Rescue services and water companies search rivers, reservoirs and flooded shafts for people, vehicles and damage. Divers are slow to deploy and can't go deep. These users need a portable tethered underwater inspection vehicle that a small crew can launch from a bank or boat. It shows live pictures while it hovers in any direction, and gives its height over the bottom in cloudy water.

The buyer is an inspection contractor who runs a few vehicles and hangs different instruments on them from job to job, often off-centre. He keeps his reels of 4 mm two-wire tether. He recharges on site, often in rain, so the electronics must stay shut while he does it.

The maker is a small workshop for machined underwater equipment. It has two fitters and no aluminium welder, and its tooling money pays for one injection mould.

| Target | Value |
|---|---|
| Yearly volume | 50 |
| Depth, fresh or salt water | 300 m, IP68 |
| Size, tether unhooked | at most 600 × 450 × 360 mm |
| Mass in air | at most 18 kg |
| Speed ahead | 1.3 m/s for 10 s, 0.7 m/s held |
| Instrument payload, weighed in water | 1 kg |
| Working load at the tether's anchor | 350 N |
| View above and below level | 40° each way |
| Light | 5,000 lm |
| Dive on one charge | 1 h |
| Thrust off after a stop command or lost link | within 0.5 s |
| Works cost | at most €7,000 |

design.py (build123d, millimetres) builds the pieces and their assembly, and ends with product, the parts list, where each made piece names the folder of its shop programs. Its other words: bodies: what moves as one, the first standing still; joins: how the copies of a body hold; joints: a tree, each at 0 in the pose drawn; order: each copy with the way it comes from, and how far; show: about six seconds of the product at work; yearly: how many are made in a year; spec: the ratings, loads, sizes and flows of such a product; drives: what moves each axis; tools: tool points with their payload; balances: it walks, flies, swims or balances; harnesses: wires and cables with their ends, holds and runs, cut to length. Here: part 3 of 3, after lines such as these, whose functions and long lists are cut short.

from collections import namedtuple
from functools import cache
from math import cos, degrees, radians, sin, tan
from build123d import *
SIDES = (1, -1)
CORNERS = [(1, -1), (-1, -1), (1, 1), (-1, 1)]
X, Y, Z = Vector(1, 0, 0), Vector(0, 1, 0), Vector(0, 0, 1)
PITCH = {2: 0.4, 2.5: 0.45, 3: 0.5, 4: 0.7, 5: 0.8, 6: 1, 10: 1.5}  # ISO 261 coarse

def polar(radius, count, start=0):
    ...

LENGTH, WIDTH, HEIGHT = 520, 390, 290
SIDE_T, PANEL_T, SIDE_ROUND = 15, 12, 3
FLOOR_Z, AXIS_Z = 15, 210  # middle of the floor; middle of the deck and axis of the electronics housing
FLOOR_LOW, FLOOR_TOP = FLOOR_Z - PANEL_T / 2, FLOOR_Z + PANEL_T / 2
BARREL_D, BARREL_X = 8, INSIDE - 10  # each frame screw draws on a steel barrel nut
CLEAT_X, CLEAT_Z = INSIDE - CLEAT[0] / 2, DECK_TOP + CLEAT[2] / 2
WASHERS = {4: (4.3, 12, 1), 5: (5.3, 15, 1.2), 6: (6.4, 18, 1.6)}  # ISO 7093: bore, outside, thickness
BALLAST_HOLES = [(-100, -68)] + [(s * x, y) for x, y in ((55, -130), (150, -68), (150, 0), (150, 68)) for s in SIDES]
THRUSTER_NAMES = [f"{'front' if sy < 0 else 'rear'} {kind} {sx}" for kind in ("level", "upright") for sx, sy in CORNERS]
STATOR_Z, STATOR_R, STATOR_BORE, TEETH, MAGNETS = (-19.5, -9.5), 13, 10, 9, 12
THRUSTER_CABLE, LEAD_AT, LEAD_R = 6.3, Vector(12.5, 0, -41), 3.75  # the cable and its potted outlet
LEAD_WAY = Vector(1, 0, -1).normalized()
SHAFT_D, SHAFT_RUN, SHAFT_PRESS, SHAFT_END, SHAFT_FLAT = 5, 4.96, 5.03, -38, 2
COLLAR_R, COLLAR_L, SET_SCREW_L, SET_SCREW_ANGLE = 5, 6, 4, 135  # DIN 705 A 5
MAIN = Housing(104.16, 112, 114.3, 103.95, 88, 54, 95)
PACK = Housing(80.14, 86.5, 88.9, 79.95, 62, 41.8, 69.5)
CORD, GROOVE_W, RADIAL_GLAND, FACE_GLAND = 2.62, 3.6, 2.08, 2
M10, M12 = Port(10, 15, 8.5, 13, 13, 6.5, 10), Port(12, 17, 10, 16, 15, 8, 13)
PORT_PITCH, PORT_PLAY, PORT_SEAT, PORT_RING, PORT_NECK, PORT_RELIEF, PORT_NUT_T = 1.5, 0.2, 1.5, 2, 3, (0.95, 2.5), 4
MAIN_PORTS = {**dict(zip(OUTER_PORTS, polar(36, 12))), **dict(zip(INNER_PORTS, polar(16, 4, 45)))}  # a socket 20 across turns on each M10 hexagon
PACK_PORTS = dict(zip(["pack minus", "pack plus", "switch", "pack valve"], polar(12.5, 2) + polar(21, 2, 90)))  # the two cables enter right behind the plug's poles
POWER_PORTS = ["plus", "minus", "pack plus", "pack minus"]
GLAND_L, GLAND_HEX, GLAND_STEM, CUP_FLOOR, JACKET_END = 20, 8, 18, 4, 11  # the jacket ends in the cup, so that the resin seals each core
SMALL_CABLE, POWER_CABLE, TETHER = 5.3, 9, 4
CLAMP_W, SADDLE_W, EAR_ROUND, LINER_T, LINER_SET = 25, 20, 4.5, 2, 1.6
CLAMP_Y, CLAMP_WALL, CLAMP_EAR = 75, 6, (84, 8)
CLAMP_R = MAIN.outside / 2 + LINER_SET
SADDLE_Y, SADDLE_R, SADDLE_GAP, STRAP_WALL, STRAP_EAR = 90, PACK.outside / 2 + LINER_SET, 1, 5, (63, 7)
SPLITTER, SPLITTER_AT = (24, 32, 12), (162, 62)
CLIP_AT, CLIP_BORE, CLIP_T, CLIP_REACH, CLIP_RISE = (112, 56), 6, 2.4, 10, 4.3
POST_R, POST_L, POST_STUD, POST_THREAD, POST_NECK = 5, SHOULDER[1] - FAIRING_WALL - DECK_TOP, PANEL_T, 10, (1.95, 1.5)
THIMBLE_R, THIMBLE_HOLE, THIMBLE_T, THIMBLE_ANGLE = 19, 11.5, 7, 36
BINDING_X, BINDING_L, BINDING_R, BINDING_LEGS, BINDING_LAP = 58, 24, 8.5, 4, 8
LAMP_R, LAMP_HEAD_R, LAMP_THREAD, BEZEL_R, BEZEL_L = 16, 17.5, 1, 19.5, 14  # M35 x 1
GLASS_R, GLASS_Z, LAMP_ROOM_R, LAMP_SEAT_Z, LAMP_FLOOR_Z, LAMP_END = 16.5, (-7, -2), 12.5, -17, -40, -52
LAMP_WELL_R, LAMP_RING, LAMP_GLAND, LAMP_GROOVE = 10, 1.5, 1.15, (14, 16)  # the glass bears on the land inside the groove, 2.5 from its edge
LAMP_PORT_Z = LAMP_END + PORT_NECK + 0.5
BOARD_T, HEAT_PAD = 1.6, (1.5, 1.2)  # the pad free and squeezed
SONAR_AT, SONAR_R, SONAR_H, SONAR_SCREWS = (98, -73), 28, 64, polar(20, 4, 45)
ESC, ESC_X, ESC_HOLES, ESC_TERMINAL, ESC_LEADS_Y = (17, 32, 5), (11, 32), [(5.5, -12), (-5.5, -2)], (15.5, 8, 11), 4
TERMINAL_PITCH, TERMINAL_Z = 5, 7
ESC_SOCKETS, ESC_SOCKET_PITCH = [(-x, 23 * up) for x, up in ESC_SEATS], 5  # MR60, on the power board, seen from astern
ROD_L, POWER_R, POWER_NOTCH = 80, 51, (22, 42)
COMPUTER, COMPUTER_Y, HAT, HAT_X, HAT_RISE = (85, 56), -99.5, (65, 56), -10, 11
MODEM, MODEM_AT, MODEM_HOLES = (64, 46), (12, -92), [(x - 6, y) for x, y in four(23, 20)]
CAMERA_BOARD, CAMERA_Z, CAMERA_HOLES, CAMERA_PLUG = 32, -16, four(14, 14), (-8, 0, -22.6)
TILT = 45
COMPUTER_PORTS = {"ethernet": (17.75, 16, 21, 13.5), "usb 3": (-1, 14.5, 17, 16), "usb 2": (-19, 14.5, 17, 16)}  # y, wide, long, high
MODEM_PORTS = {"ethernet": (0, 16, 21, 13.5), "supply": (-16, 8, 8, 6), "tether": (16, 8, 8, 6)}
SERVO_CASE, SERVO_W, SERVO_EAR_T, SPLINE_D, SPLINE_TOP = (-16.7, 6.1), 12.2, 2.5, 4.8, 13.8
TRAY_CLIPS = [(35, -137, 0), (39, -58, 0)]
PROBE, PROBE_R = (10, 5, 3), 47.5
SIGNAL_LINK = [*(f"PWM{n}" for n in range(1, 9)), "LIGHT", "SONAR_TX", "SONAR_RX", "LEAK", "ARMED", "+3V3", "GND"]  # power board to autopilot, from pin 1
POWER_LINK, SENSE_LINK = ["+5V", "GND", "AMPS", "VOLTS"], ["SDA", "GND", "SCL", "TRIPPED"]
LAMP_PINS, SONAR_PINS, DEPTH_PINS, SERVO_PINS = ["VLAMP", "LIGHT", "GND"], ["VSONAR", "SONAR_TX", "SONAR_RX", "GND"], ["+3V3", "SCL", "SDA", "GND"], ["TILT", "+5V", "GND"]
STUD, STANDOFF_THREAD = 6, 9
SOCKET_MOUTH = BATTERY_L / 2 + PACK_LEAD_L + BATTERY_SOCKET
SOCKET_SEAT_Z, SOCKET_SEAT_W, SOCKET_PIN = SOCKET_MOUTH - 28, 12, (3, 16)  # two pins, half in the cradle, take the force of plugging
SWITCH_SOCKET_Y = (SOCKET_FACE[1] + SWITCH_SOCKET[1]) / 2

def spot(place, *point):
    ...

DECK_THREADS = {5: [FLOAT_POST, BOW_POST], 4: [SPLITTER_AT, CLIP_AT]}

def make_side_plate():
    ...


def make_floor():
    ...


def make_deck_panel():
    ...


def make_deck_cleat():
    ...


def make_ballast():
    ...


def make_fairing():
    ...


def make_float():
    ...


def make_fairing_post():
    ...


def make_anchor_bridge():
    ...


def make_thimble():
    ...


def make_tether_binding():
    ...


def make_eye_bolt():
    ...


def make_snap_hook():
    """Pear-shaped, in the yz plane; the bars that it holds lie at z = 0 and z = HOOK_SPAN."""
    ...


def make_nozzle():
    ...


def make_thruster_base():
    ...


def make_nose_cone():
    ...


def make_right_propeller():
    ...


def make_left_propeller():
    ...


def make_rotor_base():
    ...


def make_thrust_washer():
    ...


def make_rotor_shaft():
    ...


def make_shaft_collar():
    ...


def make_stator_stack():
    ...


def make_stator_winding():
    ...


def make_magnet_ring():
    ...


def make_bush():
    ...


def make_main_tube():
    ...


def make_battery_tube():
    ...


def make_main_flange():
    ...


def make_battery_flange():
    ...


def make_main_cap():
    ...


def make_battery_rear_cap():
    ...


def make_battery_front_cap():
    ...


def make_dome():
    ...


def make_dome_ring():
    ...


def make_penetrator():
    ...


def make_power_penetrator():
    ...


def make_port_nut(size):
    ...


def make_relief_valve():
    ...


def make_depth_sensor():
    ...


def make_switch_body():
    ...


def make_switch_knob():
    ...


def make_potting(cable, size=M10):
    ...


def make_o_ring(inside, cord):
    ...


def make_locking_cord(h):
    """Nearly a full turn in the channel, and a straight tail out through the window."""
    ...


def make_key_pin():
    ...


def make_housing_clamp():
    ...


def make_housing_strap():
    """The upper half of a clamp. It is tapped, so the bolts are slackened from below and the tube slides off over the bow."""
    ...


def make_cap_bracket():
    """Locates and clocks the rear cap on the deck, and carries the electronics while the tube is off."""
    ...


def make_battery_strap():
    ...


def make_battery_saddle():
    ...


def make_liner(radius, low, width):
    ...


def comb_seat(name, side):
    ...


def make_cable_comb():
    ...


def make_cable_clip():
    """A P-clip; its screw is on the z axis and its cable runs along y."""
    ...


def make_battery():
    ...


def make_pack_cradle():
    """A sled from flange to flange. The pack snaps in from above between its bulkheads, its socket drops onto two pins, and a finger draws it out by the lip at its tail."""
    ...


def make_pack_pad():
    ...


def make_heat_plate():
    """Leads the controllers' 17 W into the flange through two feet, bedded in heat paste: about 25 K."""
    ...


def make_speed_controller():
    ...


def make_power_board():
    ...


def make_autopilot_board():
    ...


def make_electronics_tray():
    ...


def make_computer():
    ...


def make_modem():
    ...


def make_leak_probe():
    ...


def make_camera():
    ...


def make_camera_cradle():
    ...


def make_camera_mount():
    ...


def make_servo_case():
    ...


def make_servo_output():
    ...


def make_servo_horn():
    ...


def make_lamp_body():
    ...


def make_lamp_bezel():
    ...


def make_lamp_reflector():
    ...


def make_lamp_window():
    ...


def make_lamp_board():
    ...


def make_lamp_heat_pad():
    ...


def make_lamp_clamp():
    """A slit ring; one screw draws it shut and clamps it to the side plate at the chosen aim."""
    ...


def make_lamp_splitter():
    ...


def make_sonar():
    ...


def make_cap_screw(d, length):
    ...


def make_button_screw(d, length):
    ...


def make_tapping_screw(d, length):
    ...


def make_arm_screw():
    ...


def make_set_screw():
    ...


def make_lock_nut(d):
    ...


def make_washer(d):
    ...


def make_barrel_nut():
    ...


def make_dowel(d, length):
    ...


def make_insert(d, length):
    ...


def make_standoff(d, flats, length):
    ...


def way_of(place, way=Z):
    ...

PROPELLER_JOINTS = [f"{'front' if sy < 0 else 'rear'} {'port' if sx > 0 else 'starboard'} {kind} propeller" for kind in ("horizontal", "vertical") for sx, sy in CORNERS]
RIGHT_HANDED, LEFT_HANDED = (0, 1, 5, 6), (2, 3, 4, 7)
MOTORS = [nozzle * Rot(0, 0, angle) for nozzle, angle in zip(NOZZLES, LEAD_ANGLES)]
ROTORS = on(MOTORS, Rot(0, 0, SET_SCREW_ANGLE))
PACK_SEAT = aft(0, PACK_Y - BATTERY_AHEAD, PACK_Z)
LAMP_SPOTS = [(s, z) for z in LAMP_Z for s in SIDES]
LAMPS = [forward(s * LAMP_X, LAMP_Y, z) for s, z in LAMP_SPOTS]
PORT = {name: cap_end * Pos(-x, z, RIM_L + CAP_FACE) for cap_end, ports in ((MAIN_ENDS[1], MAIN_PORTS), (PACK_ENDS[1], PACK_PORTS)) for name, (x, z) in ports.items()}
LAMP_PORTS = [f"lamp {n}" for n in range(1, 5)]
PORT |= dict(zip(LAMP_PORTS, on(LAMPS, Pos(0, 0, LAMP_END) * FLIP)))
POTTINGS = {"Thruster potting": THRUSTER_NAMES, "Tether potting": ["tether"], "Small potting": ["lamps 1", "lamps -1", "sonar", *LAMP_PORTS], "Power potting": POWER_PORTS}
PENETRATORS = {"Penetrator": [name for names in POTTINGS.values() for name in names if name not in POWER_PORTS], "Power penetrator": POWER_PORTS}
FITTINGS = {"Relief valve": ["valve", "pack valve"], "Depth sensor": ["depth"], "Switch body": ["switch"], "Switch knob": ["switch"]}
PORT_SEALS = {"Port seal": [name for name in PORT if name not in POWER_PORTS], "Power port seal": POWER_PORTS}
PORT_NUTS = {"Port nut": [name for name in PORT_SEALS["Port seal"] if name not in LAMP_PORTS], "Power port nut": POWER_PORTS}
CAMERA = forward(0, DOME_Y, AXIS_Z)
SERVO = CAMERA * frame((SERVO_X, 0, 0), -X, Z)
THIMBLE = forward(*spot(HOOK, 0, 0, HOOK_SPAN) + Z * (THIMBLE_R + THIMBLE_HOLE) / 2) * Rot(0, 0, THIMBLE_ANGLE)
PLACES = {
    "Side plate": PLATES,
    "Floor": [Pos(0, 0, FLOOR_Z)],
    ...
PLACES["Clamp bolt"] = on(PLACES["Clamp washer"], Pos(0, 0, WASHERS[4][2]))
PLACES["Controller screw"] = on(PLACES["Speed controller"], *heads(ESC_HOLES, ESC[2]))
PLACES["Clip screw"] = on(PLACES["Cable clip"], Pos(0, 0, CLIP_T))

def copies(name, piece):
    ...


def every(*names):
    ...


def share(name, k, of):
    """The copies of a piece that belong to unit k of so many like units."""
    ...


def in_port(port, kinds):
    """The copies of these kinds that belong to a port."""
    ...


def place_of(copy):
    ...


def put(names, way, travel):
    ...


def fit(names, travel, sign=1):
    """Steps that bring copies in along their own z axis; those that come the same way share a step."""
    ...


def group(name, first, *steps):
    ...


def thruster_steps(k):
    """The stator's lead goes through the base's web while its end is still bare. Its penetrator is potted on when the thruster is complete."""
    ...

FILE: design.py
def port_steps(ports):
    """Each penetrator comes potted onto its cable, and only the bare cores pass seal, port and nut. A slotted box spanner holds it while its nut is drawn to 3 N m, so no cable turns."""
    own, out = lambda kinds: [copy for port in ports for copy in in_port(port, kinds)], way_of(PORT[next(iter(ports))])
    fittings = [put(in_port(port, FITTINGS) or f"@{port} entry", out, 45) for port in ports]
    return fit(own(PORT_SEALS), 25) + sum(fittings, []) + fit(own(PORT_NUTS), 15)


def potting_steps(ports):
    # what hangs on a cable lies beside the work until it is mounted
    return [step for port in ports for step in group(f"{port} entry", in_port(port, PENETRATORS), [{"put": in_port(port, POTTINGS), "in_place": "poured"}])]


def lamp_steps(k):
    own = lambda name: share(name, k, 4)
    return group(f"lamp {k + 1}", own("Lamp body"), put(own("Lamp clamp"), Y, 65), port_steps([LAMP_PORTS[k]]),
                 *[fit(own(name), 25) for name in ("Lamp heat pad", "Lamp board", "Lamp reflector", "Lamp seal", "Lamp window", "Lamp bezel")])


def seal_steps(housing, end, pin):
    return fit(share(f"{housing} radial seal", end, 2)[0], 20, -1) + fit(share(f"{housing} radial seal", end, 2)[1], 20, -1) + fit(f"Key pin-{pin}", 15) + fit(f"{housing} face seal-{end + 1}", 10)


def cord_steps(housing):
    return [{"put": [cord], "in_place": "threaded"} for cord in every(f"{housing} locking cord")]


def battery_steps():
    return (group("battery front", "Battery flange-1", seal_steps("Battery", 0, 3))
            + group("battery cap", "Battery rear cap-1", port_steps(PACK_PORTS))
            + group("battery rear", "Battery flange-2", seal_steps("Battery", 1, 4), put("@battery cap", Y, 20), fit(share("Cap screw", 2, 3), 25))
            + group("pack", "Pack cradle-1", fit(every("Pack pad", "Socket pin"), 25), put("Battery-1", Z, 80))
            + group("battery housing", "Battery tube-1", put("@battery front", -Y, 30), put("@pack", Y, 300), put("@battery rear", Y, 30), cord_steps("Battery"),
                    fit("Battery front cap-1", 15), fit(share("Cap screw", 1, 3), 25)))


def electronics_steps():
    return (group("dome", "Main flange-1", seal_steps("Main", 0, 1), fit("Dome-1", 15), fit("Dome ring-1", 65), fit(every("Dome screw"), 65))
            + group("rear cap", "Main cap-1", port_steps(MAIN_PORTS))
            + group("camera", ["Servo case-1", "Servo output-1"], fit("Servo horn-1", 10), put("Camera cradle-1", -X, 15),
                    [{"put": ["Spline screw-1"], "path": [[-11, 0, 0], [0, -20, 0]]}], fit("Camera-1", 35, -1), fit(every("Camera screw"), 15))
            + group("tray", "Electronics tray-1", fit(every("Tray insert"), 70), fit("Computer-1", 70), fit(every("Board standoff"), 70), fit("Autopilot board-1", 60),
                    fit(every("Board screw"), 60), fit("Modem-1", 45), fit(every("Modem screw"), 45), fit("Camera mount-1", 15), fit(every("Mount screw"), 70),
                    put("@camera", Z, 75), fit(every("Servo screw"), 35), fit("Pivot pin-1", 45, -1), fit("Leak probe-2", 60))
            + group("electronics", "Main flange-2", seal_steps("Main", 1, 2), put("@rear cap", Y, 15), fit(share("Cap screw", 0, 3), 40), fit("Leak probe-1", 15),
                    put("Heat plate-1", -Y, 15), fit(every("Heat plate screw"), 75), fit(every("Speed controller"), 70), fit(every("Controller screw"), 70),
                    fit(every("Tray rod"), 75), fit("Power board-1", 15, -1), put("@tray", -Y, 15), fit(every("Tray screw"), 245))
            + group("main housing", "@electronics", fit("Main tube-1", 340), put("@dome", -Y, 60), cord_steps("Main")))


def side_steps(k):
    """The vertical thrusters come with their side plate, so that noses and cables enter the deck's wells by the open throats."""
    return group(f"side {k + 1}", f"Side plate-{k + 1}", *[put(f"@thruster {n + k}", X * -SIDES[k], 30) for n in (5, 7)],
                 fit(share("Side thruster screw", k, 4) + share("Side thruster screw", k + 2, 4), 30))


def under_deck(names):
    """Steps that bring copies in through a side plate's window, and up."""
    across = {copy: place_of(copy).position.X for copy in names}
    return [{"put": [copy], "path": [[0, 0, -30], [SIDES[x < 0] * (WIDTH / 2 + 25) - x, -30, 0]]} for copy, x in across.items()]


def frame_steps():
    lined = [group(f"upper clamp {n}", f"Housing strap-{n}", put(f"Housing liner-{2 * n - 1}", -Z, 60)) for n in (1, 2)]
    lined += [group(f"lower clamp {n}", f"Housing clamp-{n}", put(f"Housing liner-{2 * n}", Z, 60)) for n in (1, 2)]
    lined += [group(f"strap {n}", f"Battery strap-{n}", put(f"Battery liner-{2 * n - 1}", -Z, 50)) for n in (1, 2)]
    barrels = lambda z: put([copy for copy in every("Barrel nut") if place_of(copy).position.Z == z], Z, 20)
    return (sum(lined, [])
            + group("floor", "Floor-1", barrels(FLOOR_Z), put(every("Battery saddle", "Ballast", "Sonar"), Z, 70), fit(every("Ballast washer"), 10),
                    fit(every("Saddle screw", "Ballast screw", "Sonar screw"), 30),
                    put(every("Battery liner")[1::2], Z, 65), put("@battery housing", Z, 70), put("@strap 1", Z, 55), put("@strap 2", Z, 55), fit(every("Strap screw"), 65))
            + group("deck", "@main housing", put("@lower clamp 1", -Z, 60), put("@lower clamp 2", -Z, 60), put(every("Deck panel"), Z, 70), put("@upper clamp 1", Z, 60),
                    put("@upper clamp 2", Z, 60), put(every("Cable comb"), -Z, 60), fit(every("Clamp washer"), 70), fit(every("Clamp bolt"), 95), barrels(AXIS_Z),
                    put(every("Deck cleat"), Z, 65), barrels(CLEAT_Z), fit(every("Cap bracket"), 65), fit(every("Bracket screw"), 40), fit(every("Cleat screw", "Bracket bolt"), 75),
                    fit(every("Deck washer"), 70), fit(every("Deck nut"), 70), fit("Anchor bridge-1", 95), fit(every("Bridge washer"), 70), fit(every("Bridge screw"), 95),
                    fit(every("Bridge nut"), 75), *[put(f"@thruster {n}", Vector(sx, 0, -3).normalized(), 80) for n, (sx, _) in enumerate(CORNERS, 1)],
                    fit(every("Deck thruster screw"), 80))
            + side_steps(0) + side_steps(1)
            + [{"put": ["@deck"]}] + put("@side 1", X, 80) + put("@floor", -X, 30) + fit(share("Frame screw", 0, 2), 40) + put("@side 2", -X, 80) + fit(share("Frame screw", 1, 2), 40)
            + [step for n in range(1, 5) for step in put(f"@lamp {n}", -Y, 70)] + fit(every("Lamp screw"), 45) + fit(every("Lamp nut"), 15)
            + under_deck(every("Lamp splitter", "Splitter screw", "Cable clip", "Clip screw"))  # until here the splitters and all cables hang loose
            + fit(every("Fairing post"), 100) + fit(every("Float"), 115) + fit("Fairing-1", 115) + fit(every("Fairing screw"), 70)
            + group("anchor", "Snap hook-1", [{"put": [ring], "along": "Snap hook-1"} for ring in ("Eye bolt-1", "Thimble-1")])  # through the open gate
            + put("@anchor", Z, 35) + [{"put": ["Eye nut-1"], "path": [[0, 0, -25], [0, 90, 0]]}, {"put": ["Tether binding-1"], "in_place": "wound"}])

def joins():
    def paired(first, second, how):
        each = len(PLACES[first]) // len(PLACES[second])
        return [[copy, f"{second}-{k // each + 1}", how] for k, copy in enumerate(every(first))]

    # the knurled inserts are pressed in hot
    return (paired("Pad insert", "Nozzle", "press") + paired("Bush", "Thruster base", "press") + paired("Stator stack", "Thruster base", "glue")
            + paired("Rotor shaft", "Rotor base", "press") + paired("Thrust washer", "Rotor base", "glue") + paired("Magnet ring", "Rotor base", "glue")
            + paired("Tray insert", "Electronics tray", "press") + paired("Socket pin", "Pack cradle", "glue")
            + [[f"Housing liner-{2 * n - k}", f"Housing {half}-{n}", "glue"] for n in (1, 2) for k, half in enumerate(("clamp", "strap"))]
            + paired("Lamp clamp", "Lamp body", "clamp") + paired("Pivot pin", "Camera mount", "glue") + paired("Pack pad", "Pack cradle", "glue")
            + [[pin, seat, "press"] for pin, seat in zip(every("Key pin"), every("Main flange", "Battery flange"))]
            + [[*in_port(port, POTTINGS | PENETRATORS), "glue"] for names in POTTINGS.values() for port in names]
            + [[f"Battery liner-{2 * n - k}", f"Battery {half}-{n}", "glue"] for n in (1, 2) for k, half in enumerate(("saddle", "strap"))]
            + [["Battery-1", "Pack cradle-1", "snap"], ["Leak probe-1", "Main flange-2", "glue"], ["Leak probe-2", "Electronics tray-1", "glue"],
               ["Snap hook-1", "Eye bolt-1", "linked"], ["Thimble-1", "Snap hook-1", "linked"], ["Tether binding-1", "Thimble-1", "tie"]])


def bodies():
    propellers = dict(zip(RIGHT_HANDED + LEFT_HANDED, every("Right propeller", "Left propeller")))
    turning = ("Magnet ring", "Rotor base", "Rotor shaft", "Thrust washer", "Shaft collar", "Set screw", "Propeller screw")
    rotors = {name: [propellers[k], *(copy for piece in turning for copy in share(piece, k, 8))] for k, name in enumerate(PROPELLER_JOINTS)}
    return {"frame": ["Side plate-1"], **rotors, "camera": every("Camera cradle", "Camera", "Camera screw", "Servo output", "Servo horn", "Spline screw")}


# ---------------------------------------------------------------- list of pieces

ALUMINIUM, STAINLESS, ANODISED, BLACK = "aluminium 6061-T6", "stainless steel 316", "black anodised", "black plastic"


def thread(male, d, start, end, pitch=None):
    return {"male": male, "d": d, "pitch": pitch or PITCH[d], "from": list(start), "to": list(end)}


def made(names, material, finish, *threads):
    return {name: {"folder": name.lower().replace(" ", "_"), "material": material, "finish": finish, **({"threads": threads} if threads else {})} for name in names.split(", ")}


def bought(name, what, material, finish, grams=None, *threads):
    return {name: {"bought": what, "material": material, "finish": finish, **({"grams": grams} if grams else {}), **({"threads": threads} if threads else {})}}


def pieces():
    port_thread = lambda size: thread(True, size.d, (0, 0, -PORT_NECK - PORT_RELIEF[1]), (0, 0, -GLAND_STEM), PORT_PITCH)
    nut_thread = lambda size: thread(False, size.d, (0, 0, 0), (0, 0, PORT_NUT_T), PORT_PITCH)
    standoff = lambda d, length: [thread(True, d, (0, 0, 0), (0, 0, -STUD)), thread(False, d, (0, 0, length), (0, 0, length - STANDOFF_THREAD))]
    motor = "frameless brushless outrunner motor 26 x 10, 9 slots 12 poles, potted for sea water, 16 V 350 W"
    servo = "hobby servo micro 13 g, metal gears 250:1, 5 V, 0.25 N m"
    switch = "rotary bulkhead switch M10, 26 V 5 A, 950 m"
    # screws in metal threads come with a dry nylon locking patch (DIN 267-28); liquid thread locker cracks polycarbonate and acrylic, and is used nowhere
    fasteners = {"Frame screw": "ISO7380 M5x30", "Cleat screw": "ISO7380 M4x35", "Ballast screw": "ISO7380 M6x20", "Sonar screw": "ISO7380 M4x18",
                 "Fairing screw": "ISO7380 M4x10", "Bridge screw": "ISO7380 M5x30", "Eye nut": "ISO7040 M6", "Deck thruster screw": "ISO7380 M3x16",
                 "Side thruster screw": "ISO7380 M3x20", "Nose screw": "TAPPING 2.9x13", "Set screw": "ISO4026 M3x4", "Propeller screw": "ISO7380 M3x6",
                 "Key pin": "grooved pin 2.5 x 8, A4", "Dome screw": "ISO4762 M3x12", "Cap screw": "ISO4762 M3x16", "Clamp bolt": "ISO4762 M4x35", "Deck nut": "ISO10511 M4",
                 "Saddle screw": "ISO7380 M5x20", "Strap screw": "ISO4762 M4x16", "Heat plate screw": "ISO4762 M3x14", "Tray screw": "ISO4762 M3x25",
                 "Board screw": "ISO4762 M2.5x6", "Modem screw": "TAPPING 2.2x6.5", "Mount screw": "TAPPING 2.9x13", "Servo screw": "TAPPING 2.2x8",
                 "Spline screw": "ISO4762 M2x8", "Pivot pin": "ISO2338 3x14", "Camera screw": "TAPPING 2.2x6.5", "Lamp screw": "ISO7380 M4x35", "Lamp nut": "ISO10511 M4",
                 "Splitter screw": "ISO7380 M4x20", "Clip screw": "ISO7380 M4x10", "Bridge nut": "ISO7040 M5", "Bracket screw": "ISO4762 M3x8",
                 "Bracket bolt": "ISO7380 M4x25", "Controller screw": "ISO4762 M2.5x10", "Socket pin": "ISO2338 3x16"}
    fasteners |= {f"{name} washer": "large plain washer {} x {} x {}, A4".format(*WASHERS[d]) for name, d in (("Ballast", 6), ("Bridge", 5), ("Clamp", 4), ("Deck", 4))}
    # the radial rings are AS568-154 and -150, named and drawn as stretched into their grooves
    seals = {"Main radial seal": "100x2.62", "Main face seal": "95x2.62", "Battery radial seal": "76x2.62", "Battery face seal": "69.5x2.62",
             "Port seal": "10x2", "Power port seal": "12x2", "Lamp seal": "28x1.5"}
    return {
        **made("Side plate, Floor, Deck cleat", "HDPE", BLACK),
        **made("Deck panel", "HDPE", BLACK, *[thread(False, 5, (x, y, PANEL_T / 2), (x, y, -PANEL_T / 2)) for x, y in DECK_THREADS[5]]),
        **made("Fairing", "ASA", "#c8102e plastic"),
        **made("Float", "foam", "#2a2a2c plastic"),  # rigid subsea foam of 250 kg/m3 for 300 m, 1.1 kg the pair
        **made("Fairing post", "acetal (POM)", BLACK, thread(True, 5, (0, 0, -POST_NECK[1]), (0, 0, -POST_STUD))),
        **made("Anchor bridge", "aluminium 5052-H32", ANODISED),
        **made("Ballast, Rotor shaft", STAINLESS, "stainless steel"),
        **made("Nozzle", "PC", BLACK),
        **made("Thruster base, Nose cone, Right propeller, Left propeller, Thimble, Cable comb, Pack cradle, Electronics tray, Camera mount, Camera cradle, Lamp clamp", "PA12", BLACK),
        **made("Rotor base, Dome ring, Main tube, Main flange, Battery tube, Battery flange, Battery front cap, Battery rear cap, Main cap", ALUMINIUM, ANODISED),
        **made("Housing clamp, Housing strap, Cap bracket, Battery saddle, Battery strap", ALUMINIUM, ANODISED),
        **made("Penetrator", ALUMINIUM, ANODISED, port_thread(M10)),
        **made("Power penetrator", ALUMINIUM, ANODISED, port_thread(M12)),
        **made("Lamp body", ALUMINIUM, ANODISED, thread(False, M10.d, (0, 0, LAMP_PORT_Z), (0, 0, LAMP_FLOOR_Z)),
               thread(True, 2 * LAMP_HEAD_R, (0, 0, GLASS_Z[0]), (0, 0, -BEZEL_L), LAMP_THREAD)),
        **made("Lamp bezel", ALUMINIUM, ANODISED, thread(False, 2 * LAMP_HEAD_R, (0, 0, -BEZEL_L), (0, 0, GLASS_Z[0] + 1), LAMP_THREAD)),
        **made("Lamp reflector", ALUMINIUM, "polished aluminium"),
        **made("Heat plate", ALUMINIUM, "aluminium"),
        **made("Pack pad", "foam", "dark grey plastic"),
        **made("Power board, Autopilot board", "FR4", "green plastic"),
        **made("Lamp board", "FR4", "white plastic"),
        **{name: {"bought": what, "material": STAINLESS, "finish": "stainless steel"} for name, what in fasteners.items()},
        **{name: {"bought": f"ORING {size}", "material": "rubber NBR", "finish": "black rubber"} for name, size in seals.items()},
        "Pad insert": {"bought": "INSERT M3x5"},
        "Tray insert": {"bought": "INSERT M2.5x5"},
        **bought("Arm screw", "countersunk thread-forming screw for plastics 2.5 x 10, A4", STAINLESS, "stainless steel", 0.35, thread(True, 2.5, (0, 0, -1.1), (0, 0, -10), -1.12)),
        **bought("Stator stack", motor, "laminated silicon steel, epoxy-coated", "dark green paint", 24),
        **bought("Stator winding", motor, "copper, potted", "copper", 18),
        **bought("Magnet ring", motor, "steel ring with neodymium magnets, epoxy-coated", "nickel", 28),
        **bought("Bush", "flanged plain bush 5 x 7 x 5, flange 11, for use under water", "PPS plastic with solid lubricant, water uptake under 0.1%", "dark grey plastic", 0.28),
        **bought("Thrust washer", "shim ring 5 x 10 x 0.5 to DIN 988, A4", STAINLESS, "stainless steel", 0.23),
        **bought("Shaft collar", "set collar 5 x 10 x 6 to DIN 705 A, A4", STAINLESS, "stainless steel", 2.7, thread(False, 3, (COLLAR_R, 0, 0), (SHAFT_D / 2, 0, 0))),
        **bought("Barrel nut", "barrel nut M5, 8 x 12, A4", STAINLESS, "stainless steel", 3.6, thread(False, 5, (-BARREL_D / 2, 0, 0), (BARREL_D / 2, 0, 0))),
        **bought("Port nut", "bulkhead nut M10 x 1.5, 13 across flats, anodised", "aluminium", ANODISED, 0.8, nut_thread(M10)),
        **bought("Power port nut", "bulkhead nut M12 x 1.5, 15 across flats, anodised", "aluminium", ANODISED, 1, nut_thread(M12)),
        **bought("Dome", "optical acrylic dome port 4 inch, R43.5 x 3.75, 500 m", "acrylic", "clear", 81),
        **bought("Lamp window", "toughened glass disc 33 x 5", "glass", "clear", 11),
        **bought("Lamp heat pad", "soft thermal pad ring 24.6 x 20 x 1.5, 6 W/mK", "silicone, ceramic-filled", "grey rubber", 0.7),
        **bought("Main locking cord", "nylon locking cord 2.6 x 325, with a pull knob", "nylon cord", BLACK, 2),
        **bought("Battery locking cord", "nylon locking cord 2.6 x 255, with a pull knob", "nylon cord", BLACK, 1.5),
        **bought("Housing liner", "self-adhesive rubber strip 25 x 2, cut to length", "rubber EPDM", "black rubber"),
        **bought("Battery liner", "self-adhesive rubber strip 20 x 2, cut to length", "rubber EPDM", "black rubber"),
        **bought("Thruster potting", "marine epoxy potting resin, round a 6.3 cable", "epoxy resin", BLACK, 0.9),
        **bought("Small potting", "marine epoxy potting resin, round a 5.3 cable", "epoxy resin", BLACK, 1.1),
        **bought("Tether potting", "marine epoxy potting resin, round a 4 cable", "epoxy resin", BLACK, 1.3),
        **bought("Power potting", "marine epoxy potting resin, round a 9 cable", "epoxy resin", BLACK, 1.5),
        **bought("Switch body", switch, "aluminium", ANODISED, 9, port_thread(M10)),
        **bought("Switch knob", switch, "aluminium", ANODISED, 7),
        **bought("Relief valve", "pressure relief and vacuum test valve M10, 1000 m", "aluminium", "dark grey paint", 12, port_thread(M10)),
        **bought("Depth sensor", "depth sensor M10, 100 bar, I2C, 3.3 V", STAINLESS, "stainless steel", 28, port_thread(M10)),
        **bought("Battery", "lithium-ion battery pack 4S6P 14.8 V 18 Ah, 132 A for 10 s, 74 x 141, with 50 A time-delay fuse, protection board (10 ms on a short), thermistor, and switch input and SB50 on 25 mm leads",
                 "lithium cells in pvc", "blue plastic", 1190),
        **bought("Speed controller", "reversible brushless speed controller 7-26 V 30 A, on an aluminium base, with supply lead and motor terminals", "circuit board on aluminium", "blue plastic", 12),
        **bought("Computer", "Raspberry Pi 4 B single-board computer 5 V 4 W, with heat sink", "FR4", "green plastic", 50),
        **bought("Modem", "two-wire Ethernet tether modem 7-28 V 2.5 W", "FR4", "blue plastic", 30),
        **bought("Camera", "low-light USB camera module 1080p 32 x 32 with M12 lens, 5 V 1 W", "FR4", BLACK, 17),
        **bought("Servo case", servo, "pa6, glass-filled", BLACK, 12.3),
        **bought("Servo output", servo, "brass", "brass", 0.7, thread(False, 2, (0, 0, SPLINE_TOP), (0, 0, SPLINE_TOP - 5.5))),
        **bought("Servo horn", "single-arm horn for a 21-tooth spline of 4.8", "PA6-GF30", BLACK, 0.3),
        **bought("Leak probe", "self-adhesive leak probe with absorbent tip, 3.3 V", "FR4", "yellow plastic", 0.3),
        **bought("Sonar", "single-beam echo sounder 56 x 76, 500 kHz, 7 degree beam along its axis, 12-48 V 4 W, 3.3 V serial, 750 m", "aluminium", ANODISED, 320,
                 *[thread(False, 4, (x, y, 0), (x, y, 8)) for x, y in SONAR_SCREWS]),
        **bought("Lamp splitter", "moulded underwater Y splice, 3 poles, 5 A", "rigid polyurethane", BLACK, 12),
        **bought("Cable clip", "nylon cable clamp 6 mm, 10 wide, for one M4 screw", "PA6", BLACK, 0.8),
        **bought("Tray rod", "male-female hexagon standoff M3 x 80 + 6, 5.5 across flats, brass", "brass", "brass", 17, *standoff(3, ROD_L)),
        **bought("Board standoff", "male-female hexagon standoff M2.5 x 11 + 6, 5 across flats, brass", "brass", "brass", 1.9, *standoff(2.5, HAT_RISE)),
        **bought("Eye bolt", "eye bolt M6, 75 kg, stainless A4", STAINLESS, "stainless steel", 45, thread(True, 6, (0, 0, -13), (0, 0, 0))),
        **bought("Snap hook", "screw-gate snap hook link 80 x 6, stainless A4, 120 kg", STAINLESS, "stainless steel", 42),
        **bought("Tether binding", "self-amalgamating rubber tape, wound, under three cable ties", "rubber EPDM", "black rubber", 6),
    }


# ---------------------------------------------------------------- wiring
# Rails
#   VBAT          14.8 V from the 18 Ah pack, behind the pack's own 50 A time-delay fuse, on AWG6 (50 A): 45 A without end, 102 A for 10 s.
#                 The switch on the battery's rear cap works the pack's protection board, and takes the whole vehicle dead from outside
#   VMOTOR        VBAT behind shunt and motor switch. The autopilot reads AMPS and scales the thrusts to 38 A without end (all eight at their rated torque)
#                 and 96 A for 10 s (any four at their peak). Failing that, the switch opens after 0.5 s over 110 A, stays open and reports TRIPPED
#   VESC1 to 8    VMOTOR behind a 15 A time-delay fuse each (16.5 A without end), ahead of an MR60 plug (30 A), AWG16 silicone feeds and AWG14 cores (both 21 A).
#                 The autopilot reads each branch and holds it to 4.75 A without end and 24 A for 10 s. A short blows its own fuse in 1 ms, and seven thrusters run on
#   VLAMP1, 2     VBAT behind 3 A each: two lamps of 1 A
#   VSONAR        VBAT behind 1 A
#   VMODEM        VBAT behind 1 A
#   VAUX, +5V     VBAT behind 3 A, and its 3 A converter on the power board: computer, camera, tilt servo
#   +3V3          regulator on the autopilot board: sensors and leak probes
# Loads
#   thrusters     eight sensorless 30 A speed controllers on J11 to J18, pulsed by PWM1 to PWM8; a three-core cable each, 4.75 A without end, 24 A for seconds
#   tilt servo    autopilot J5, by its own lead; camera on the computer's USB
#   lamps         a driver in each lamp sets a steady current by the level of LIGHT; power board J3 and J4, through a splitter on each side
#   sensors       echo sounder on power board J5 (serial), leak probes on J6 and J10, depth sensor on autopilot J4 (I2C)
#   stop          a watchdog holds ARMED only while the control loop toggles HEARTBEAT. The pilot's stop button, a lost link or a hung computer
#                 opens the motor switch within 0.3 s; lamps, camera and link stay on

POTTED_Z = GLAND_L - 3
JACKET = POTTED_Z - JACKET_END
PHASES = {"A": "blue", "B": "green", "C": "white"}
LAMP_COLOURS, SENSOR_COLOURS = ("red", "yellow", "black"), ("red", "green", "white", "black")
THRUSTER_AMPS, LAMP_AMPS, MAIN_AMPS = 4.75, 1, 45

# Ways on the port side: free lengths, points and holds
THRUSTER_WAYS = {
    "front level": [180, (40, -225, 154), (24, -212, 151), (18, -185, 146), (14, -125, 139), "front comb", 2 * CLAMP_Y, "rear comb", 212, (12.5, 160, 139), (12, 190, 168), (11.3, 165, 198), "port"],
    "front upright": [140, (90, -146, 193), (56, -115, 163), "front comb", 2 * CLAMP_Y, "rear comb", 176, (42, 140, 142), (30, 174, 165), "port"],
    "rear level": [140, (38, 225, 168), (34, 215, 199), (36, 185, 210), "port"],
    "rear upright": [86, (129, 108, 197), "clip", 145, (112, 26, 190), (88, 17, 178), (65, 32, 170), "rear comb", 186, (57, 120, 170), (52, 160, 181), (46, 190, 203), (34, 170, 227), "port"],
}
PHASE_LENGTHS = {"front level": 80, "front upright": 81, "rear level": 81, "rear upright": 85}  # with slack to draw the ferrules out of their terminals
LAMP_WAYS = [[121], [198, (155, -165, 77), (143, -136, 119), (150, -113, 180)]]  # from the upper and the lower lamp to the splitter
LAMP_LOOP = [76, (4, -6, -24), (7, 1, -25), (1, 7, -25), (-7, 2, -26), (-4, -4, -28), (0, 0, -34)]  # in the lamp: the board lifts 20 clear of the mouth to be soldered
LAMP_FEED_WAY = [215, (145, -8, 183), (70, 22, 145), (35, 48, 143), "rear comb", 166, (28, 145, 134), (21, 171, 156), "port"]
SONAR_WAY = [150, (110, -80, 115), (128, -94, 158), (125, -82, 193), "clip", 230, (105, -18, 184), (50, 8, 133), (8, 40, 129), "rear comb", 162, (0, 147, 131), (0, 171, 152), "port"]
BATTERY_WAYS = (  # in the battery housing; in the sea, bowed outward; in the electronics housing
    [57, (6, 153, 70)], [300, (13, 222, 70), (19, 244, 78), (34, 255, 98), (42, 255, 123), (36, 255, 150), (22, 255, 183), (14, 245, 210), (11, 219, 221), (11, 180, 221)],
    [114, (12, 80, 224), (19, 50, 245)])


def sided(way, side):
    return [[side * step[0], *step[1:]] if isinstance(step, tuple) else step for step in way]


def end(copy, by, at, out, **more):
    return {"on": copy, "by": by, "at": list(at), "out": list(out), **{key: list(value) if key == "row" else value for key, value in more.items()}}


def socket(board, ref, after, **more):
    return {"board": board, "ref": ref, "after": after, **more}


def hold(copy, at, along):
    place = place_of(copy)
    return {"by": copy, "at": list(spot(place, *at)), "along": list(way_of(place, along))}


def threaded(port):
    """A cable is laid once its penetrator is at hand, before the resin is poured."""
    return in_port(port, PENETRATORS)[0]


def potted(port):
    resin, = in_port(port, POTTINGS)
    return {**hold(resin, (0, 0, POTTED_Z), Z), "after": resin}


def stripped(port):
    return {"by": "strip", "at": list(spot(PORT[port], 0, 0, JACKET_END)), "along": list(way_of(PORT[port]))}


def inboard(port):
    """Points that lead the cores straight out of a penetrator's stem."""
    return [list(spot(PORT[port], 0, 0, -GLAND_STEM - beyond)) for beyond in (-20, -10, 0, 10)]


def frame_holds(way, port, seat, side, clip=None):
    """The holds that a way names: its port, its seats in the two combs and its clip under the deck. Combs and clips take the cable when the frame stands."""
    holds = {comb: hold(f"Cable comb-{n}", comb_seat(seat, -side), Z) for n, comb in enumerate(("rear comb", "front comb"), 1) if comb in way}
    holds |= {"clip": hold(f"Cable clip-{clip}", (CLIP_REACH, 0, CLIP_RISE), Y)} if "clip" in way else {}
    return {"port": potted(port), **{name: {**place, "after": "Cable clip-1"} for name, place in holds.items()}}


def wires(start, stop, nets, sizes, amps):
    return [[net, f"{start}.{n}", f"{stop}.{n}", size, current] for n, (net, size, current) in enumerate(zip(nets, sizes, amps), 1)]


def cable(kind, d, start, stop, nets, colours, amps):
    return {"kind": kind, "d": d, "from": start, "to": stop, "cores": [[net, str(n), str(n), colour, current] for n, (net, colour, current) in enumerate(zip(nets, colours, amps), 1)]}


def sized(size, colours):
    return [f"{size} {colour}" for colour in colours]


def thruster_harnesses(k):
    name, n = THRUSTER_NAMES[k], k + 1
    kind, side = name[:-2].strip(), int(name[-2:])
    controller, nets, amps = f"Speed controller-{n}", [f"M{n}{phase}" for phase in PHASES], [THRUSTER_AMPS] * 3
    seat = place_of(controller)
    return [{"name": f"Thruster {n}", "after": threaded(name),
             "ends": {"motor": end(f"Stator winding-{n}", "lead", spot(MOTORS[k], *LEAD_AT + LEAD_WAY * 5), way_of(MOTORS[k], LEAD_WAY)), "strip": stripped(name),
                      "controller": end(controller, "ferrule", spot(seat, 0, ESC[1] / 2, TERMINAL_Z), Y, row=X, pitch=TERMINAL_PITCH, after=controller)},
             "holds": frame_holds(THRUSTER_WAYS[kind], name, kind, side, 2 + (side < 0)),
             "runs": [["motor", *sided(THRUSTER_WAYS[kind], side), JACKET, "strip", PHASE_LENGTHS[kind], *inboard(name), "controller"]],
             "cables": [cable("3x2.1 black polyurethane cable", THRUSTER_CABLE, "motor", "strip", nets, PHASES.values(), amps)],
             "wires": wires("strip", "controller", nets, sized("AWG14 PTFE", PHASES.values()), amps)},
            {"name": f"Controller feed {n}", "after": "Power board-1",
             "ends": {"controller": end(controller, "lead", spot(seat, 0, ESC_LEADS_Y, ESC[2]), way_of(seat), row=-X, pitch=ESC_SOCKET_PITCH),
                      "board": socket("Power board-1", f"J{10 + n}", "Power board-1")},
             "runs": [["controller", 21, "board"]],
             "wires": wires("controller", "board", [f"VESC{n}", f"PWM{n}", "GND"], ["AWG16 silicone red", "AWG18 silicone white", "AWG16 silicone black"], [THRUSTER_AMPS, 0.01, THRUSTER_AMPS])}]


def lamp_harness(k):
    side, n, amps = LAMP_SPOTS[k][0], k + 1, [LAMP_AMPS, 0.01, LAMP_AMPS]
    splitter = f"Lamp splitter-{1 + k % 2}"
    outlet = spot(place_of(splitter), 0, 0, SPLITTER[2] / 2) + (side * (6, -6)[k // 2], -SPLITTER[1] / 2, 0)
    return {"name": f"Lamp {n}", "after": threaded(f"lamp {n}"),
            "ends": {"board": {"board": f"Lamp board-{n}", "ref": "J1"}, "strip": stripped(f"lamp {n}"), "splitter": end(splitter, "mould", outlet, -Y)},
            "holds": {"port": potted(f"lamp {n}")},
            "runs": [["board", LAMP_LOOP[0], *(list(spot(LAMPS[k], *p)) for p in LAMP_LOOP[1:]), "strip", JACKET, "port", *sided(LAMP_WAYS[k // 2], side), "splitter"]],
            "cables": [cable("3x0.34 black polyurethane cable", SMALL_CABLE, "splitter", "strip", LAMP_PINS, LAMP_COLOURS, amps)],
            "wires": wires("strip", "board", LAMP_PINS, sized("AWG22 flex", LAMP_COLOURS), amps)}


def lamp_feed(n):
    side, splitter, amps = SIDES[n - 1], f"Lamp splitter-{n}", [2 * LAMP_AMPS, 0.01, 2 * LAMP_AMPS]
    nets = [f"VLAMP{n}", *LAMP_PINS[1:]]
    return {"name": f"Lamp feed {n}", "after": threaded(f"lamps {side}"),
            "ends": {"splitter": end(splitter, "mould", spot(place_of(splitter), 0, 0, SPLITTER[2] / 2) + Y * SPLITTER[1] / 2, Y), "strip": stripped(f"lamps {side}"),
                     "board": socket("Power board-1", f"J{2 + n}", "Power board-1", fitted_in_place=True)},
            "holds": frame_holds(LAMP_FEED_WAY, f"lamps {side}", "lamps", side),
            "runs": [["splitter", *sided(LAMP_FEED_WAY, side), JACKET, "strip", 126, "board"]],
            "cables": [cable("3x0.34 black polyurethane cable", SMALL_CABLE, "splitter", "strip", nets, LAMP_COLOURS, amps)],
            "wires": wires("strip", "board", nets, sized("AWG22 flex", LAMP_COLOURS), amps)}


def sonar_harness():
    amps = [0.3, 0.01, 0.01, 0.3]
    return {"name": "Sonar", "after": threaded("sonar"),
            "ends": {"sonar": end("Sonar-1", "lead", (*SONAR_AT, FLOOR_TOP + SONAR_H), Z), "strip": stripped("sonar"),
                     "board": socket("Power board-1", "J5", "Power board-1", fitted_in_place=True)},
            "holds": frame_holds(SONAR_WAY, "sonar", "sonar", 1, 1),
            "runs": [["sonar", *sided(SONAR_WAY, 1), JACKET, "strip"], {"via": ["strip", 126, "board"], "cover": "twisted"}],
            "cables": [cable("4x0.25 black polyurethane cable", SMALL_CABLE, "sonar", "strip", SONAR_PINS, SENSOR_COLOURS, amps)],
            "wires": wires("strip", "board", SONAR_PINS, sized("0.25 mm2 flex", SENSOR_COLOURS), amps)}


def battery_harness():
    """Two single-core subsea cables, whose jackets end in the resin. Bent no tighter than five diameters, their bow lets cap and sled come 73 aft, and both plugs lie
    free of the tube after 57. The plug is held and the sled pushed off it; the cap is then tipped up on its cables, and the sled comes out beneath it."""
    mouth = spot(PACK_SEAT, 0, 0, SOCKET_MOUTH)
    harness = {"name": "Battery", "after": threaded("plus"), "ends": {"pack": end("Battery-1", "SB50", mouth, Y, row=X, after="@pack", fitted_in_place=True)},
               "holds": {}, "runs": [], "cables": [], "wires": []}
    for n, (pole, side, net, colour) in enumerate((("plus", -1, "VBAT", "red"), ("minus", 1, "GND", "black")), 1):
        low, high, (slack, sea, inside) = f"pack {pole} strip", f"main {pole} strip", (sided(way, side) for way in BATTERY_WAYS)
        # 6 mm bullets pass through the port and its nut
        harness["ends"] |= {low: stripped(f"pack {pole}"), high: stripped(pole),
                            pole: socket("Power board-1", f"J{n}", "Power board-1", by="bullet", amps=100, mm2=16, keyed="socket on plus, pin on minus")}
        harness["holds"] |= {f"pack {pole}": potted(f"pack {pole}"), f"main {pole}": potted(pole)}
        harness["runs"] += [{"via": ["pack", *slack, *inboard(f"pack {pole}")[-2::-1], low], "dressed": True}, [low, JACKET, f"pack {pole}", *sea, f"main {pole}", JACKET, high],
                            {"via": [high, inside[0], *inboard(pole), *inside[1:], pole], "dressed": True}]
        harness["cables"] += [cable("1x13.3 black polyurethane cable", POWER_CABLE, low, high, [net], [colour], [MAIN_AMPS])]
        harness["wires"] += [[net, f"pack.{n}", f"{low}.1", f"AWG6 flex {colour}", MAIN_AMPS], [net, f"{high}.1", f"{pole}.1", f"AWG6 flex {colour}", MAIN_AMPS]]
    return harness


def computer_port(name, by):
    y, _, _, high = COMPUTER_PORTS[name]
    return end("Computer-1", by, spot(place_of("Computer-1"), COMPUTER[0] / 2 + 2.5, y, BOARD_T + high / 2), Y, row=X)


def modem_port(name, by, **more):
    y, _, _, high = MODEM_PORTS[name]
    return end("Modem-1", by, spot(place_of("Modem-1"), MODEM[0] / 2, y, BOARD_T + high / 2), Y, row=X, **more)


def tether_harness():
    nets, colours, amps, y = ["LINE_A", "LINE_B"], ("blue", "white"), [0.05, 0.05], THIMBLE.position.Y
    eye = [list(spot(THIMBLE, *p)) for p in reversed(polar(THIMBLE_R, 8)[2:7])]
    # the tether goes on for 100 to 300 m to the pilot
    return {"name": "Tether", "after": threaded("tether"),
            "ends": {"modem": modem_port("tether", "pluggable 3.81 2", after="@tray", fitted_in_place=True), "strip": stripped("tether"),
                     "surface": {"by": "open", "at": [190, y, 558], "out": [-0.73, 0, -0.68]}},
            "holds": {"port": potted("tether"), "lower leg": hold("Tether binding-1", (0, -BINDING_LEGS, 0), X), "upper leg": hold("Tether binding-1", (0, BINDING_LEGS, 0), X)},
            "runs": [{"via": ["modem", 258, [31, -34, 189], [30, -16, 205], [20, -12, 245], [5, 11, 256], [2, 48, 251], "strip"], "cover": "twisted"},
                     ["strip", JACKET, "port", 333, [0, 200, 248], [2, 236, 280], [22, 232, 342], [58, 220, 378], [82, y, 409], [70, y, 427], "lower leg", 180, *eye, "upper leg", 208, "surface"]],
            "cables": [cable("2x0.14 yellow tether cable, water-blocked twisted pair with aramid strands", TETHER, "surface", "strip", nets, colours, amps)],
            "wires": wires("strip", "modem", nets, sized("AWG26 flex", colours), amps)}


def inner_harnesses():
    def link(name, after, first, second, way, cover, nets, sizes, amps, **more):
        return {"name": name, "after": after, "ends": {"a": first, "b": second}, "runs": [{"via": ["a", *way, "b"], "cover": cover}], "wires": wires("a", "b", nets, sizes, amps), **more}

    def probe(n, ref, after, way):
        place = place_of(f"Leak probe-{n}")
        return link(f"Leak probe {n}", after, end(f"Leak probe-{n}", "lead", spot(place, 0, 0, PROBE[2]), way_of(place)), socket("Power board-1", ref, after), way, "twisted",
                    ["+3V3", "LEAK"], sized("AWG28", ("red", "white")), [0.01, 0.01])

    power, autopilot = (lambda ref: socket("Power board-1", ref, "@tray")), (lambda ref: socket("Autopilot board-1", ref, "@tray"))
    clips = {f"clip {n}": hold("Electronics tray-1", at, Y) for n, at in enumerate(TRAY_CLIPS, 1)}
    return [link("Signal link", "@tray", power("J7"), autopilot("J2"), [103, [0, -27, 244], [0, -68, 243]], "ties", SIGNAL_LINK,
                 sized("AWG28", ["white"] * 8 + ["yellow", "green", "blue", "orange", "violet", "red", "black"]), [0.01] * len(SIGNAL_LINK)),
            link("Power link", "@tray", power("J8"), autopilot("J3"), [124, [33, -22, 222], [23, -80, 241]], "twisted", POWER_LINK,
                 sized("AWG22 silicone", ("red", "black", "orange", "blue")), [2, 2, 0.01, 0.01]),
            link("Sense link", "@tray", power("J19"), autopilot("J6"), [115, [6, -35, 232], [11, -80, 238]], "twisted", SENSE_LINK,
                 sized("AWG28", ("white", "black", "green", "orange")), [0.01] * len(SENSE_LINK)),
            link("Modem supply", "@tray", power("J9"), modem_port("supply", "JST PH 2"), [65], "twisted", ["VMODEM", "GND"], sized("AWG26", ("red", "black")), [0.2, 0.2]),
            link("Depth sensor", "@tray", end("Depth sensor-1", "lead", spot(PORT["depth"], 0, 0, -GLAND_STEM), -Y), autopilot("J4"), [232, [-10, 70, 252], [-5, 11, 256], [-13, -80, 243]], "twisted",
                 DEPTH_PINS, sized("AWG28", SENSOR_COLOURS), [0.01] * 4),
            link("Power switch", "@battery rear", end("Switch body-1", "lead", spot(PORT["switch"], 0, 0, -GLAND_STEM), -Y),
                 end("Battery-1", "JST XH 2", spot(PACK_SEAT, 0, SWITCH_SOCKET_Y, SOCKET_MOUTH), Y, row=X, after="@pack"),
                 [64, [-16, 139, 90]], "twisted", ["PACK_ON", "PACK_RETURN"], sized("AWG24 flex", ("white", "black")), [0.01, 0.01]),
            probe(1, "J6", "Power board-1", [75]),
            probe(2, "J10", "@tray", [162, [6, -72, 166]]),
            link("Tilt servo", "Pivot pin-1", end("Servo case-1", "lead", spot(SERVO, SERVO_CASE[0], 0, -10), Y), socket("Autopilot board-1", "J5", "Pivot pin-1"),
                 [90, [32, -177, 219], [20, -169, 238], [14, -148, 241]], "twisted", SERVO_PINS, sized("AWG26", ("orange", "red", "brown")), [0.01, 0.25, 0.25]),
            link("Camera", "Pivot pin-1", end("Camera-1", "JST SH 4", spot(CAMERA, *CAMERA_PLUG), Y, row=X), computer_port("usb 2", "USB-A"),
                 [80, [-8, -160, 211], [12, -150, 213], "clip 1", 80, "clip 2", 65, [40, -30, 210], [30, -19, 211]], "twisted", ["VBUS", "D-", "D+", "GND"],
                 sized("AWG28 flex", ("red", "white", "green", "black")), [0.2, 0.01, 0.01, 0.2], holds=clips),
            {"name": "Ethernet", "after": "Pivot pin-1", "ends": {"a": computer_port("ethernet", "RJ45"), "b": modem_port("ethernet", "RJ45")}, "runs": [["a", 75, [-3, -12, 197], "b"]],
             "cables": [{"kind": "slim Cat6 patch cable", "d": 3.6, "from": "a", "to": "b"}]}]


def harnesses():
    return [*sum(map(thruster_harnesses, range(8)), []), *map(lamp_harness, range(4)), lamp_feed(1), lamp_feed(2), sonar_harness(), battery_harness(), tether_harness(), *inner_harnesses()]


# ---------------------------------------------------------------- the show

def show():
    manoeuvres = [((0, 0, 0, 0, 1, 1, 1, 1), 0), ((1, 1, -1, -1, 0, 0, 0, 0), TILT), ((-1, 1, -1, 1, 0, 0, 0, 0), 0), ((-1, 1, 1, -1, 0, 0, 0, 0), -TILT),
                  ((1, 1, -1, -1, 1, -1, 1, -1), 0), ((1, 1, -1, -1, 1, 1, -1, -1), 0)]
    angles, steps = [0] * 8, [{"light": True, "seconds": 0.3}]
    for thrust, tilt in manoeuvres:
        angles = [angle + 720 * push * (1 if k in LEFT_HANDED else -1) for k, (angle, push) in enumerate(zip(angles, thrust))]
        steps.append({"move": {**dict(zip(PROPELLER_JOINTS, angles)), "camera tilt": tilt}, "seconds": 1, "steady": True})
    return steps


if __name__ == "__main__":
    assembly = Compound(children=[
        *copies("Side plate", make_side_plate()),  # Side plate
        *copies("Floor", make_floor()),  # Floor
        *copies("Deck panel", make_deck_panel()),  # Deck panel
        *copies("Deck cleat", make_deck_cleat()),  # Deck cleat
        *copies("Frame screw", make_button_screw(5, 30)),  # Frame screw
        *copies("Barrel nut", make_barrel_nut()),  # Barrel nut
        *copies("Cleat screw", make_button_screw(4, 35)),  # Cleat screw
        *copies("Deck washer", make_washer(4)),  # Deck washer
        *copies("Deck nut", make_lock_nut(4)),  # Deck nut
        *copies("Ballast", make_ballast()),  # Ballast
        *copies("Ballast washer", make_washer(6)),  # Ballast washer
        *copies("Ballast screw", make_button_screw(6, 20)),  # Ballast screw
        *copies("Sonar", make_sonar()),  # Sonar
        *copies("Sonar screw", make_button_screw(4, 18)),  # Sonar screw
        *copies("Fairing", make_fairing()),  # Fairing
        *copies("Float", make_float()),  # Float
        *copies("Fairing post", make_fairing_post()),  # Fairing post
        *copies("Fairing screw", make_button_screw(4, 10)),  # Fairing screw
        *copies("Anchor bridge", make_anchor_bridge()),  # Anchor bridge
        *copies("Bridge screw", make_button_screw(5, 30)),  # Bridge screw
        *copies("Bridge washer", make_washer(5)),  # Bridge washer
        *copies("Bridge nut", make_lock_nut(5)),  # Bridge nut
        *copies("Eye bolt", make_eye_bolt()),  # Eye bolt
        *copies("Eye nut", make_lock_nut(6)),  # Eye nut
        *copies("Snap hook", make_snap_hook()),  # Snap hook
        *copies("Thimble", make_thimble()),  # Thimble
        *copies("Tether binding", make_tether_binding()),  # Tether binding
        *copies("Nozzle", make_nozzle()),  # Nozzle
        *copies("Pad insert", make_insert(3, 5)),  # Pad insert
        *copies("Deck thruster screw", make_button_screw(3, 16)),  # Deck thruster screw
        *copies("Side thruster screw", make_button_screw(3, 20)),  # Side thruster screw
        *copies("Arm screw", make_arm_screw()),  # Arm screw
        *copies("Thruster base", make_thruster_base()),  # Thruster base
        *copies("Nose cone", make_nose_cone()),  # Nose cone
        *copies("Nose screw", make_tapping_screw(2.9, 13)),  # Nose screw
        *copies("Bush", make_bush()),  # Bush
        *copies("Stator stack", make_stator_stack()),  # Stator stack
        *copies("Stator winding", make_stator_winding()),  # Stator winding
        *copies("Magnet ring", make_magnet_ring()),  # Magnet ring
        *copies("Rotor base", make_rotor_base()),  # Rotor base
        *copies("Rotor shaft", make_rotor_shaft()),  # Rotor shaft
        *copies("Thrust washer", make_thrust_washer()),  # Thrust washer
        *copies("Shaft collar", make_shaft_collar()),  # Shaft collar
        *copies("Set screw", make_set_screw()),  # Set screw
        *copies("Right propeller", make_right_propeller()),  # Right propeller
        *copies("Left propeller", make_left_propeller()),  # Left propeller
        *copies("Propeller screw", make_button_screw(3, 6)),  # Propeller screw
        *copies("Main tube", make_main_tube()),  # Main tube
        *copies("Main flange", make_main_flange()),  # Main flange
        *copies("Main radial seal", make_o_ring(MAIN.bore - 2 * RADIAL_GLAND, CORD)),  # Main radial seal
        *copies("Main face seal", make_o_ring(MAIN.face_ring, CORD)),  # Main face seal
        *copies("Main locking cord", make_locking_cord(MAIN)),  # Main locking cord
        *copies("Key pin", make_key_pin()),  # Key pin
        *copies("Dome", make_dome()),  # Dome
        *copies("Dome ring", make_dome_ring()),  # Dome ring
        *copies("Dome screw", make_cap_screw(3, 12)),  # Dome screw
        *copies("Main cap", make_main_cap()),  # Main cap
        *copies("Cap screw", make_cap_screw(3, 16)),  # Cap screw
        *copies("Penetrator", make_penetrator()),  # Penetrator
        *copies("Thruster potting", make_potting(THRUSTER_CABLE)),  # Thruster potting
        *copies("Small potting", make_potting(SMALL_CABLE)),  # Small potting
        *copies("Tether potting", make_potting(TETHER)),  # Tether potting
        *copies("Port seal", make_o_ring(M10.d, PORT_RING)),  # Port seal
        *copies("Relief valve", make_relief_valve()),  # Relief valve
        *copies("Depth sensor", make_depth_sensor()),  # Depth sensor
        *copies("Port nut", make_port_nut(M10)),  # Port nut
        *copies("Power penetrator", make_power_penetrator()),  # Power penetrator
        *copies("Power potting", make_potting(POWER_CABLE, M12)),  # Power potting
        *copies("Power port seal", make_o_ring(M12.d, PORT_RING)),  # Power port seal
        *copies("Power port nut", make_port_nut(M12)),  # Power port nut
        *copies("Switch body", make_switch_body()),  # Switch body
        *copies("Switch knob", make_switch_knob()),  # Switch knob
        *copies("Cap bracket", make_cap_bracket()),  # Cap bracket
        *copies("Bracket screw", make_cap_screw(3, 8)),  # Bracket screw
        *copies("Bracket bolt", make_button_screw(4, 25)),  # Bracket bolt
        *copies("Housing strap", make_housing_strap()),  # Housing strap
        *copies("Housing clamp", make_housing_clamp()),  # Housing clamp
        *copies("Housing liner", make_liner(CLAMP_R, PANEL_T / 2, CLAMP_W)),  # Housing liner

        *copies("Cable comb", make_cable_comb()),  # Cable comb
        *copies("Clamp bolt", make_cap_screw(4, 35)),  # Clamp bolt
        *copies("Clamp washer", make_washer(4)),  # Clamp washer
        *copies("Battery tube", make_battery_tube()),  # Battery tube
        *copies("Battery flange", make_battery_flange()),  # Battery flange
        *copies("Battery radial seal", make_o_ring(PACK.bore - 2 * RADIAL_GLAND, CORD)),  # Battery radial seal
        *copies("Battery face seal", make_o_ring(PACK.face_ring, CORD)),  # Battery face seal
        *copies("Battery locking cord", make_locking_cord(PACK)),  # Battery locking cord
        *copies("Battery front cap", make_battery_front_cap()),  # Battery front cap
        *copies("Battery rear cap", make_battery_rear_cap()),  # Battery rear cap
        *copies("Battery", make_battery()),  # Battery
        *copies("Pack cradle", make_pack_cradle()),  # Pack cradle
        *copies("Socket pin", make_dowel(*SOCKET_PIN)),  # Socket pin
        *copies("Pack pad", make_pack_pad()),  # Pack pad
        *copies("Battery saddle", make_battery_saddle()),  # Battery saddle
        *copies("Battery strap", make_battery_strap()),  # Battery strap
        *copies("Battery liner", make_liner(SADDLE_R, SADDLE_GAP, SADDLE_W)),  # Battery liner
        *copies("Saddle screw", make_button_screw(5, 20)),  # Saddle screw
        *copies("Strap screw", make_cap_screw(4, 16)),  # Strap screw
        *copies("Heat plate", make_heat_plate()),  # Heat plate
        *copies("Heat plate screw", make_cap_screw(3, 14)),  # Heat plate screw
        *copies("Speed controller", make_speed_controller()),  # Speed controller
        *copies("Controller screw", make_cap_screw(2.5, 10)),  # Controller screw
        *copies("Tray rod", make_standoff(3, 5.5, ROD_L)),  # Tray rod
        *copies("Power board", make_power_board()),  # Power board
        *copies("Electronics tray", make_electronics_tray()),  # Electronics tray
        *copies("Tray screw", make_cap_screw(3, 25)),  # Tray screw
        *copies("Tray insert", make_insert(2.5, 5)),  # Tray insert
        *copies("Computer", make_computer()),  # Computer
        *copies("Board standoff", make_standoff(2.5, 5, HAT_RISE)),  # Board standoff
        *copies("Autopilot board", make_autopilot_board()),  # Autopilot board
        *copies("Board screw", make_cap_screw(2.5, 6)),  # Board screw
        *copies("Modem", make_modem()),  # Modem
        *copies("Modem screw", make_tapping_screw(2.2, 6.5)),  # Modem screw
        *copies("Leak probe", make_leak_probe()),  # Leak probe
        *copies("Camera mount", make_camera_mount()),  # Camera mount
        *copies("Mount screw", make_tapping_screw(2.9, 13)),  # Mount screw
        *copies("Servo case", make_servo_case()),  # Servo case
        *copies("Servo output", make_servo_output()),  # Servo output
        *copies("Servo horn", make_servo_horn()),  # Servo horn
        *copies("Servo screw", make_tapping_screw(2.2, 8)),  # Servo screw
        *copies("Spline screw", make_cap_screw(2, 8)),  # Spline screw
        *copies("Pivot pin", make_dowel(3, 14)),  # Pivot pin
        *copies("Camera cradle", make_camera_cradle()),  # Camera cradle
        *copies("Camera", make_camera()),  # Camera
        *copies("Camera screw", make_tapping_screw(2.2, 6.5)),  # Camera screw
        *copies("Lamp body", make_lamp_body()),  # Lamp body
        *copies("Lamp bezel", make_lamp_bezel()),  # Lamp bezel
        *copies("Lamp window", make_lamp_window()),  # Lamp window
        *copies("Lamp reflector", make_lamp_reflector()),  # Lamp reflector
        *copies("Lamp seal", make_o_ring(2 * LAMP_GROOVE[0], LAMP_RING)),  # Lamp seal
        *copies("Lamp heat pad", make_lamp_heat_pad()),  # Lamp heat pad
        *copies("Lamp board", make_lamp_board()),  # Lamp board
        *copies("Lamp clamp", make_lamp_clamp()),  # Lamp clamp
        *copies("Lamp screw", make_button_screw(4, 35)),  # Lamp screw
        *copies("Lamp nut", make_lock_nut(4)),  # Lamp nut
        *copies("Lamp splitter", make_lamp_splitter()),  # Lamp splitter
        *copies("Splitter screw", make_button_screw(4, 20)),  # Splitter screw
        *copies("Cable clip", make_cable_clip()),  # Cable clip
        *copies("Clip screw", make_button_screw(4, 10)),  # Clip screw
    ])

product = {
    "name": "Tethered inspection ROV",
    "yearly": 50,
    "pieces": pieces(),
    "bodies": bodies(),
    "joins": joins(),
    "joints": [*({"name": name, "type": "hinge", "on": "frame", "moves": name, "at": spot(rotor, 0, 0, STATOR_Z[0]), "axis": way_of(rotor)} for name, rotor in zip(PROPELLER_JOINTS, ROTORS)),
               {"name": "camera tilt", "type": "hinge", "on": "frame", "moves": "camera", "at": CAMERA.position, "axis": X, "range": [-TILT, TILT]}],
    "drives": [*({"joint": name, "by": [f"Stator stack-{n}", f"Magnet ring-{n}"], "rated": 0.12, "peak": 0.5, "speed": 21000} for n, name in enumerate(PROPELLER_JOINTS, 1)),
               {"joint": "camera tilt", "by": ["Servo case-1", "Servo output-1"], "rated": 0.08, "peak": 0.25, "speed": 60}],
    "tools": [{"on": "Floor-1", "at": [*BALLAST_HOLES[0], FLOOR_TOP], "payload_kg": 1}],  # in water, in place of the ballast
    "balances": True,  # it swims
    "order": (sum(map(thruster_steps, range(8)), []) + potting_steps(["tether", *POTTINGS["Small potting"], *POWER_PORTS]) + sum(map(lamp_steps, range(4)), [])
              + battery_steps() + electronics_steps() + frame_steps()),
    "harnesses": harnesses(),
    "show": show(),
    "spec": {"grams": 16000, "volts": 14.8, "ip": 68, "loads": [{"on": "Eye bolt-1", "newtons": 350, "way": [0, 0, 1]}]},  # the tether's working load
}
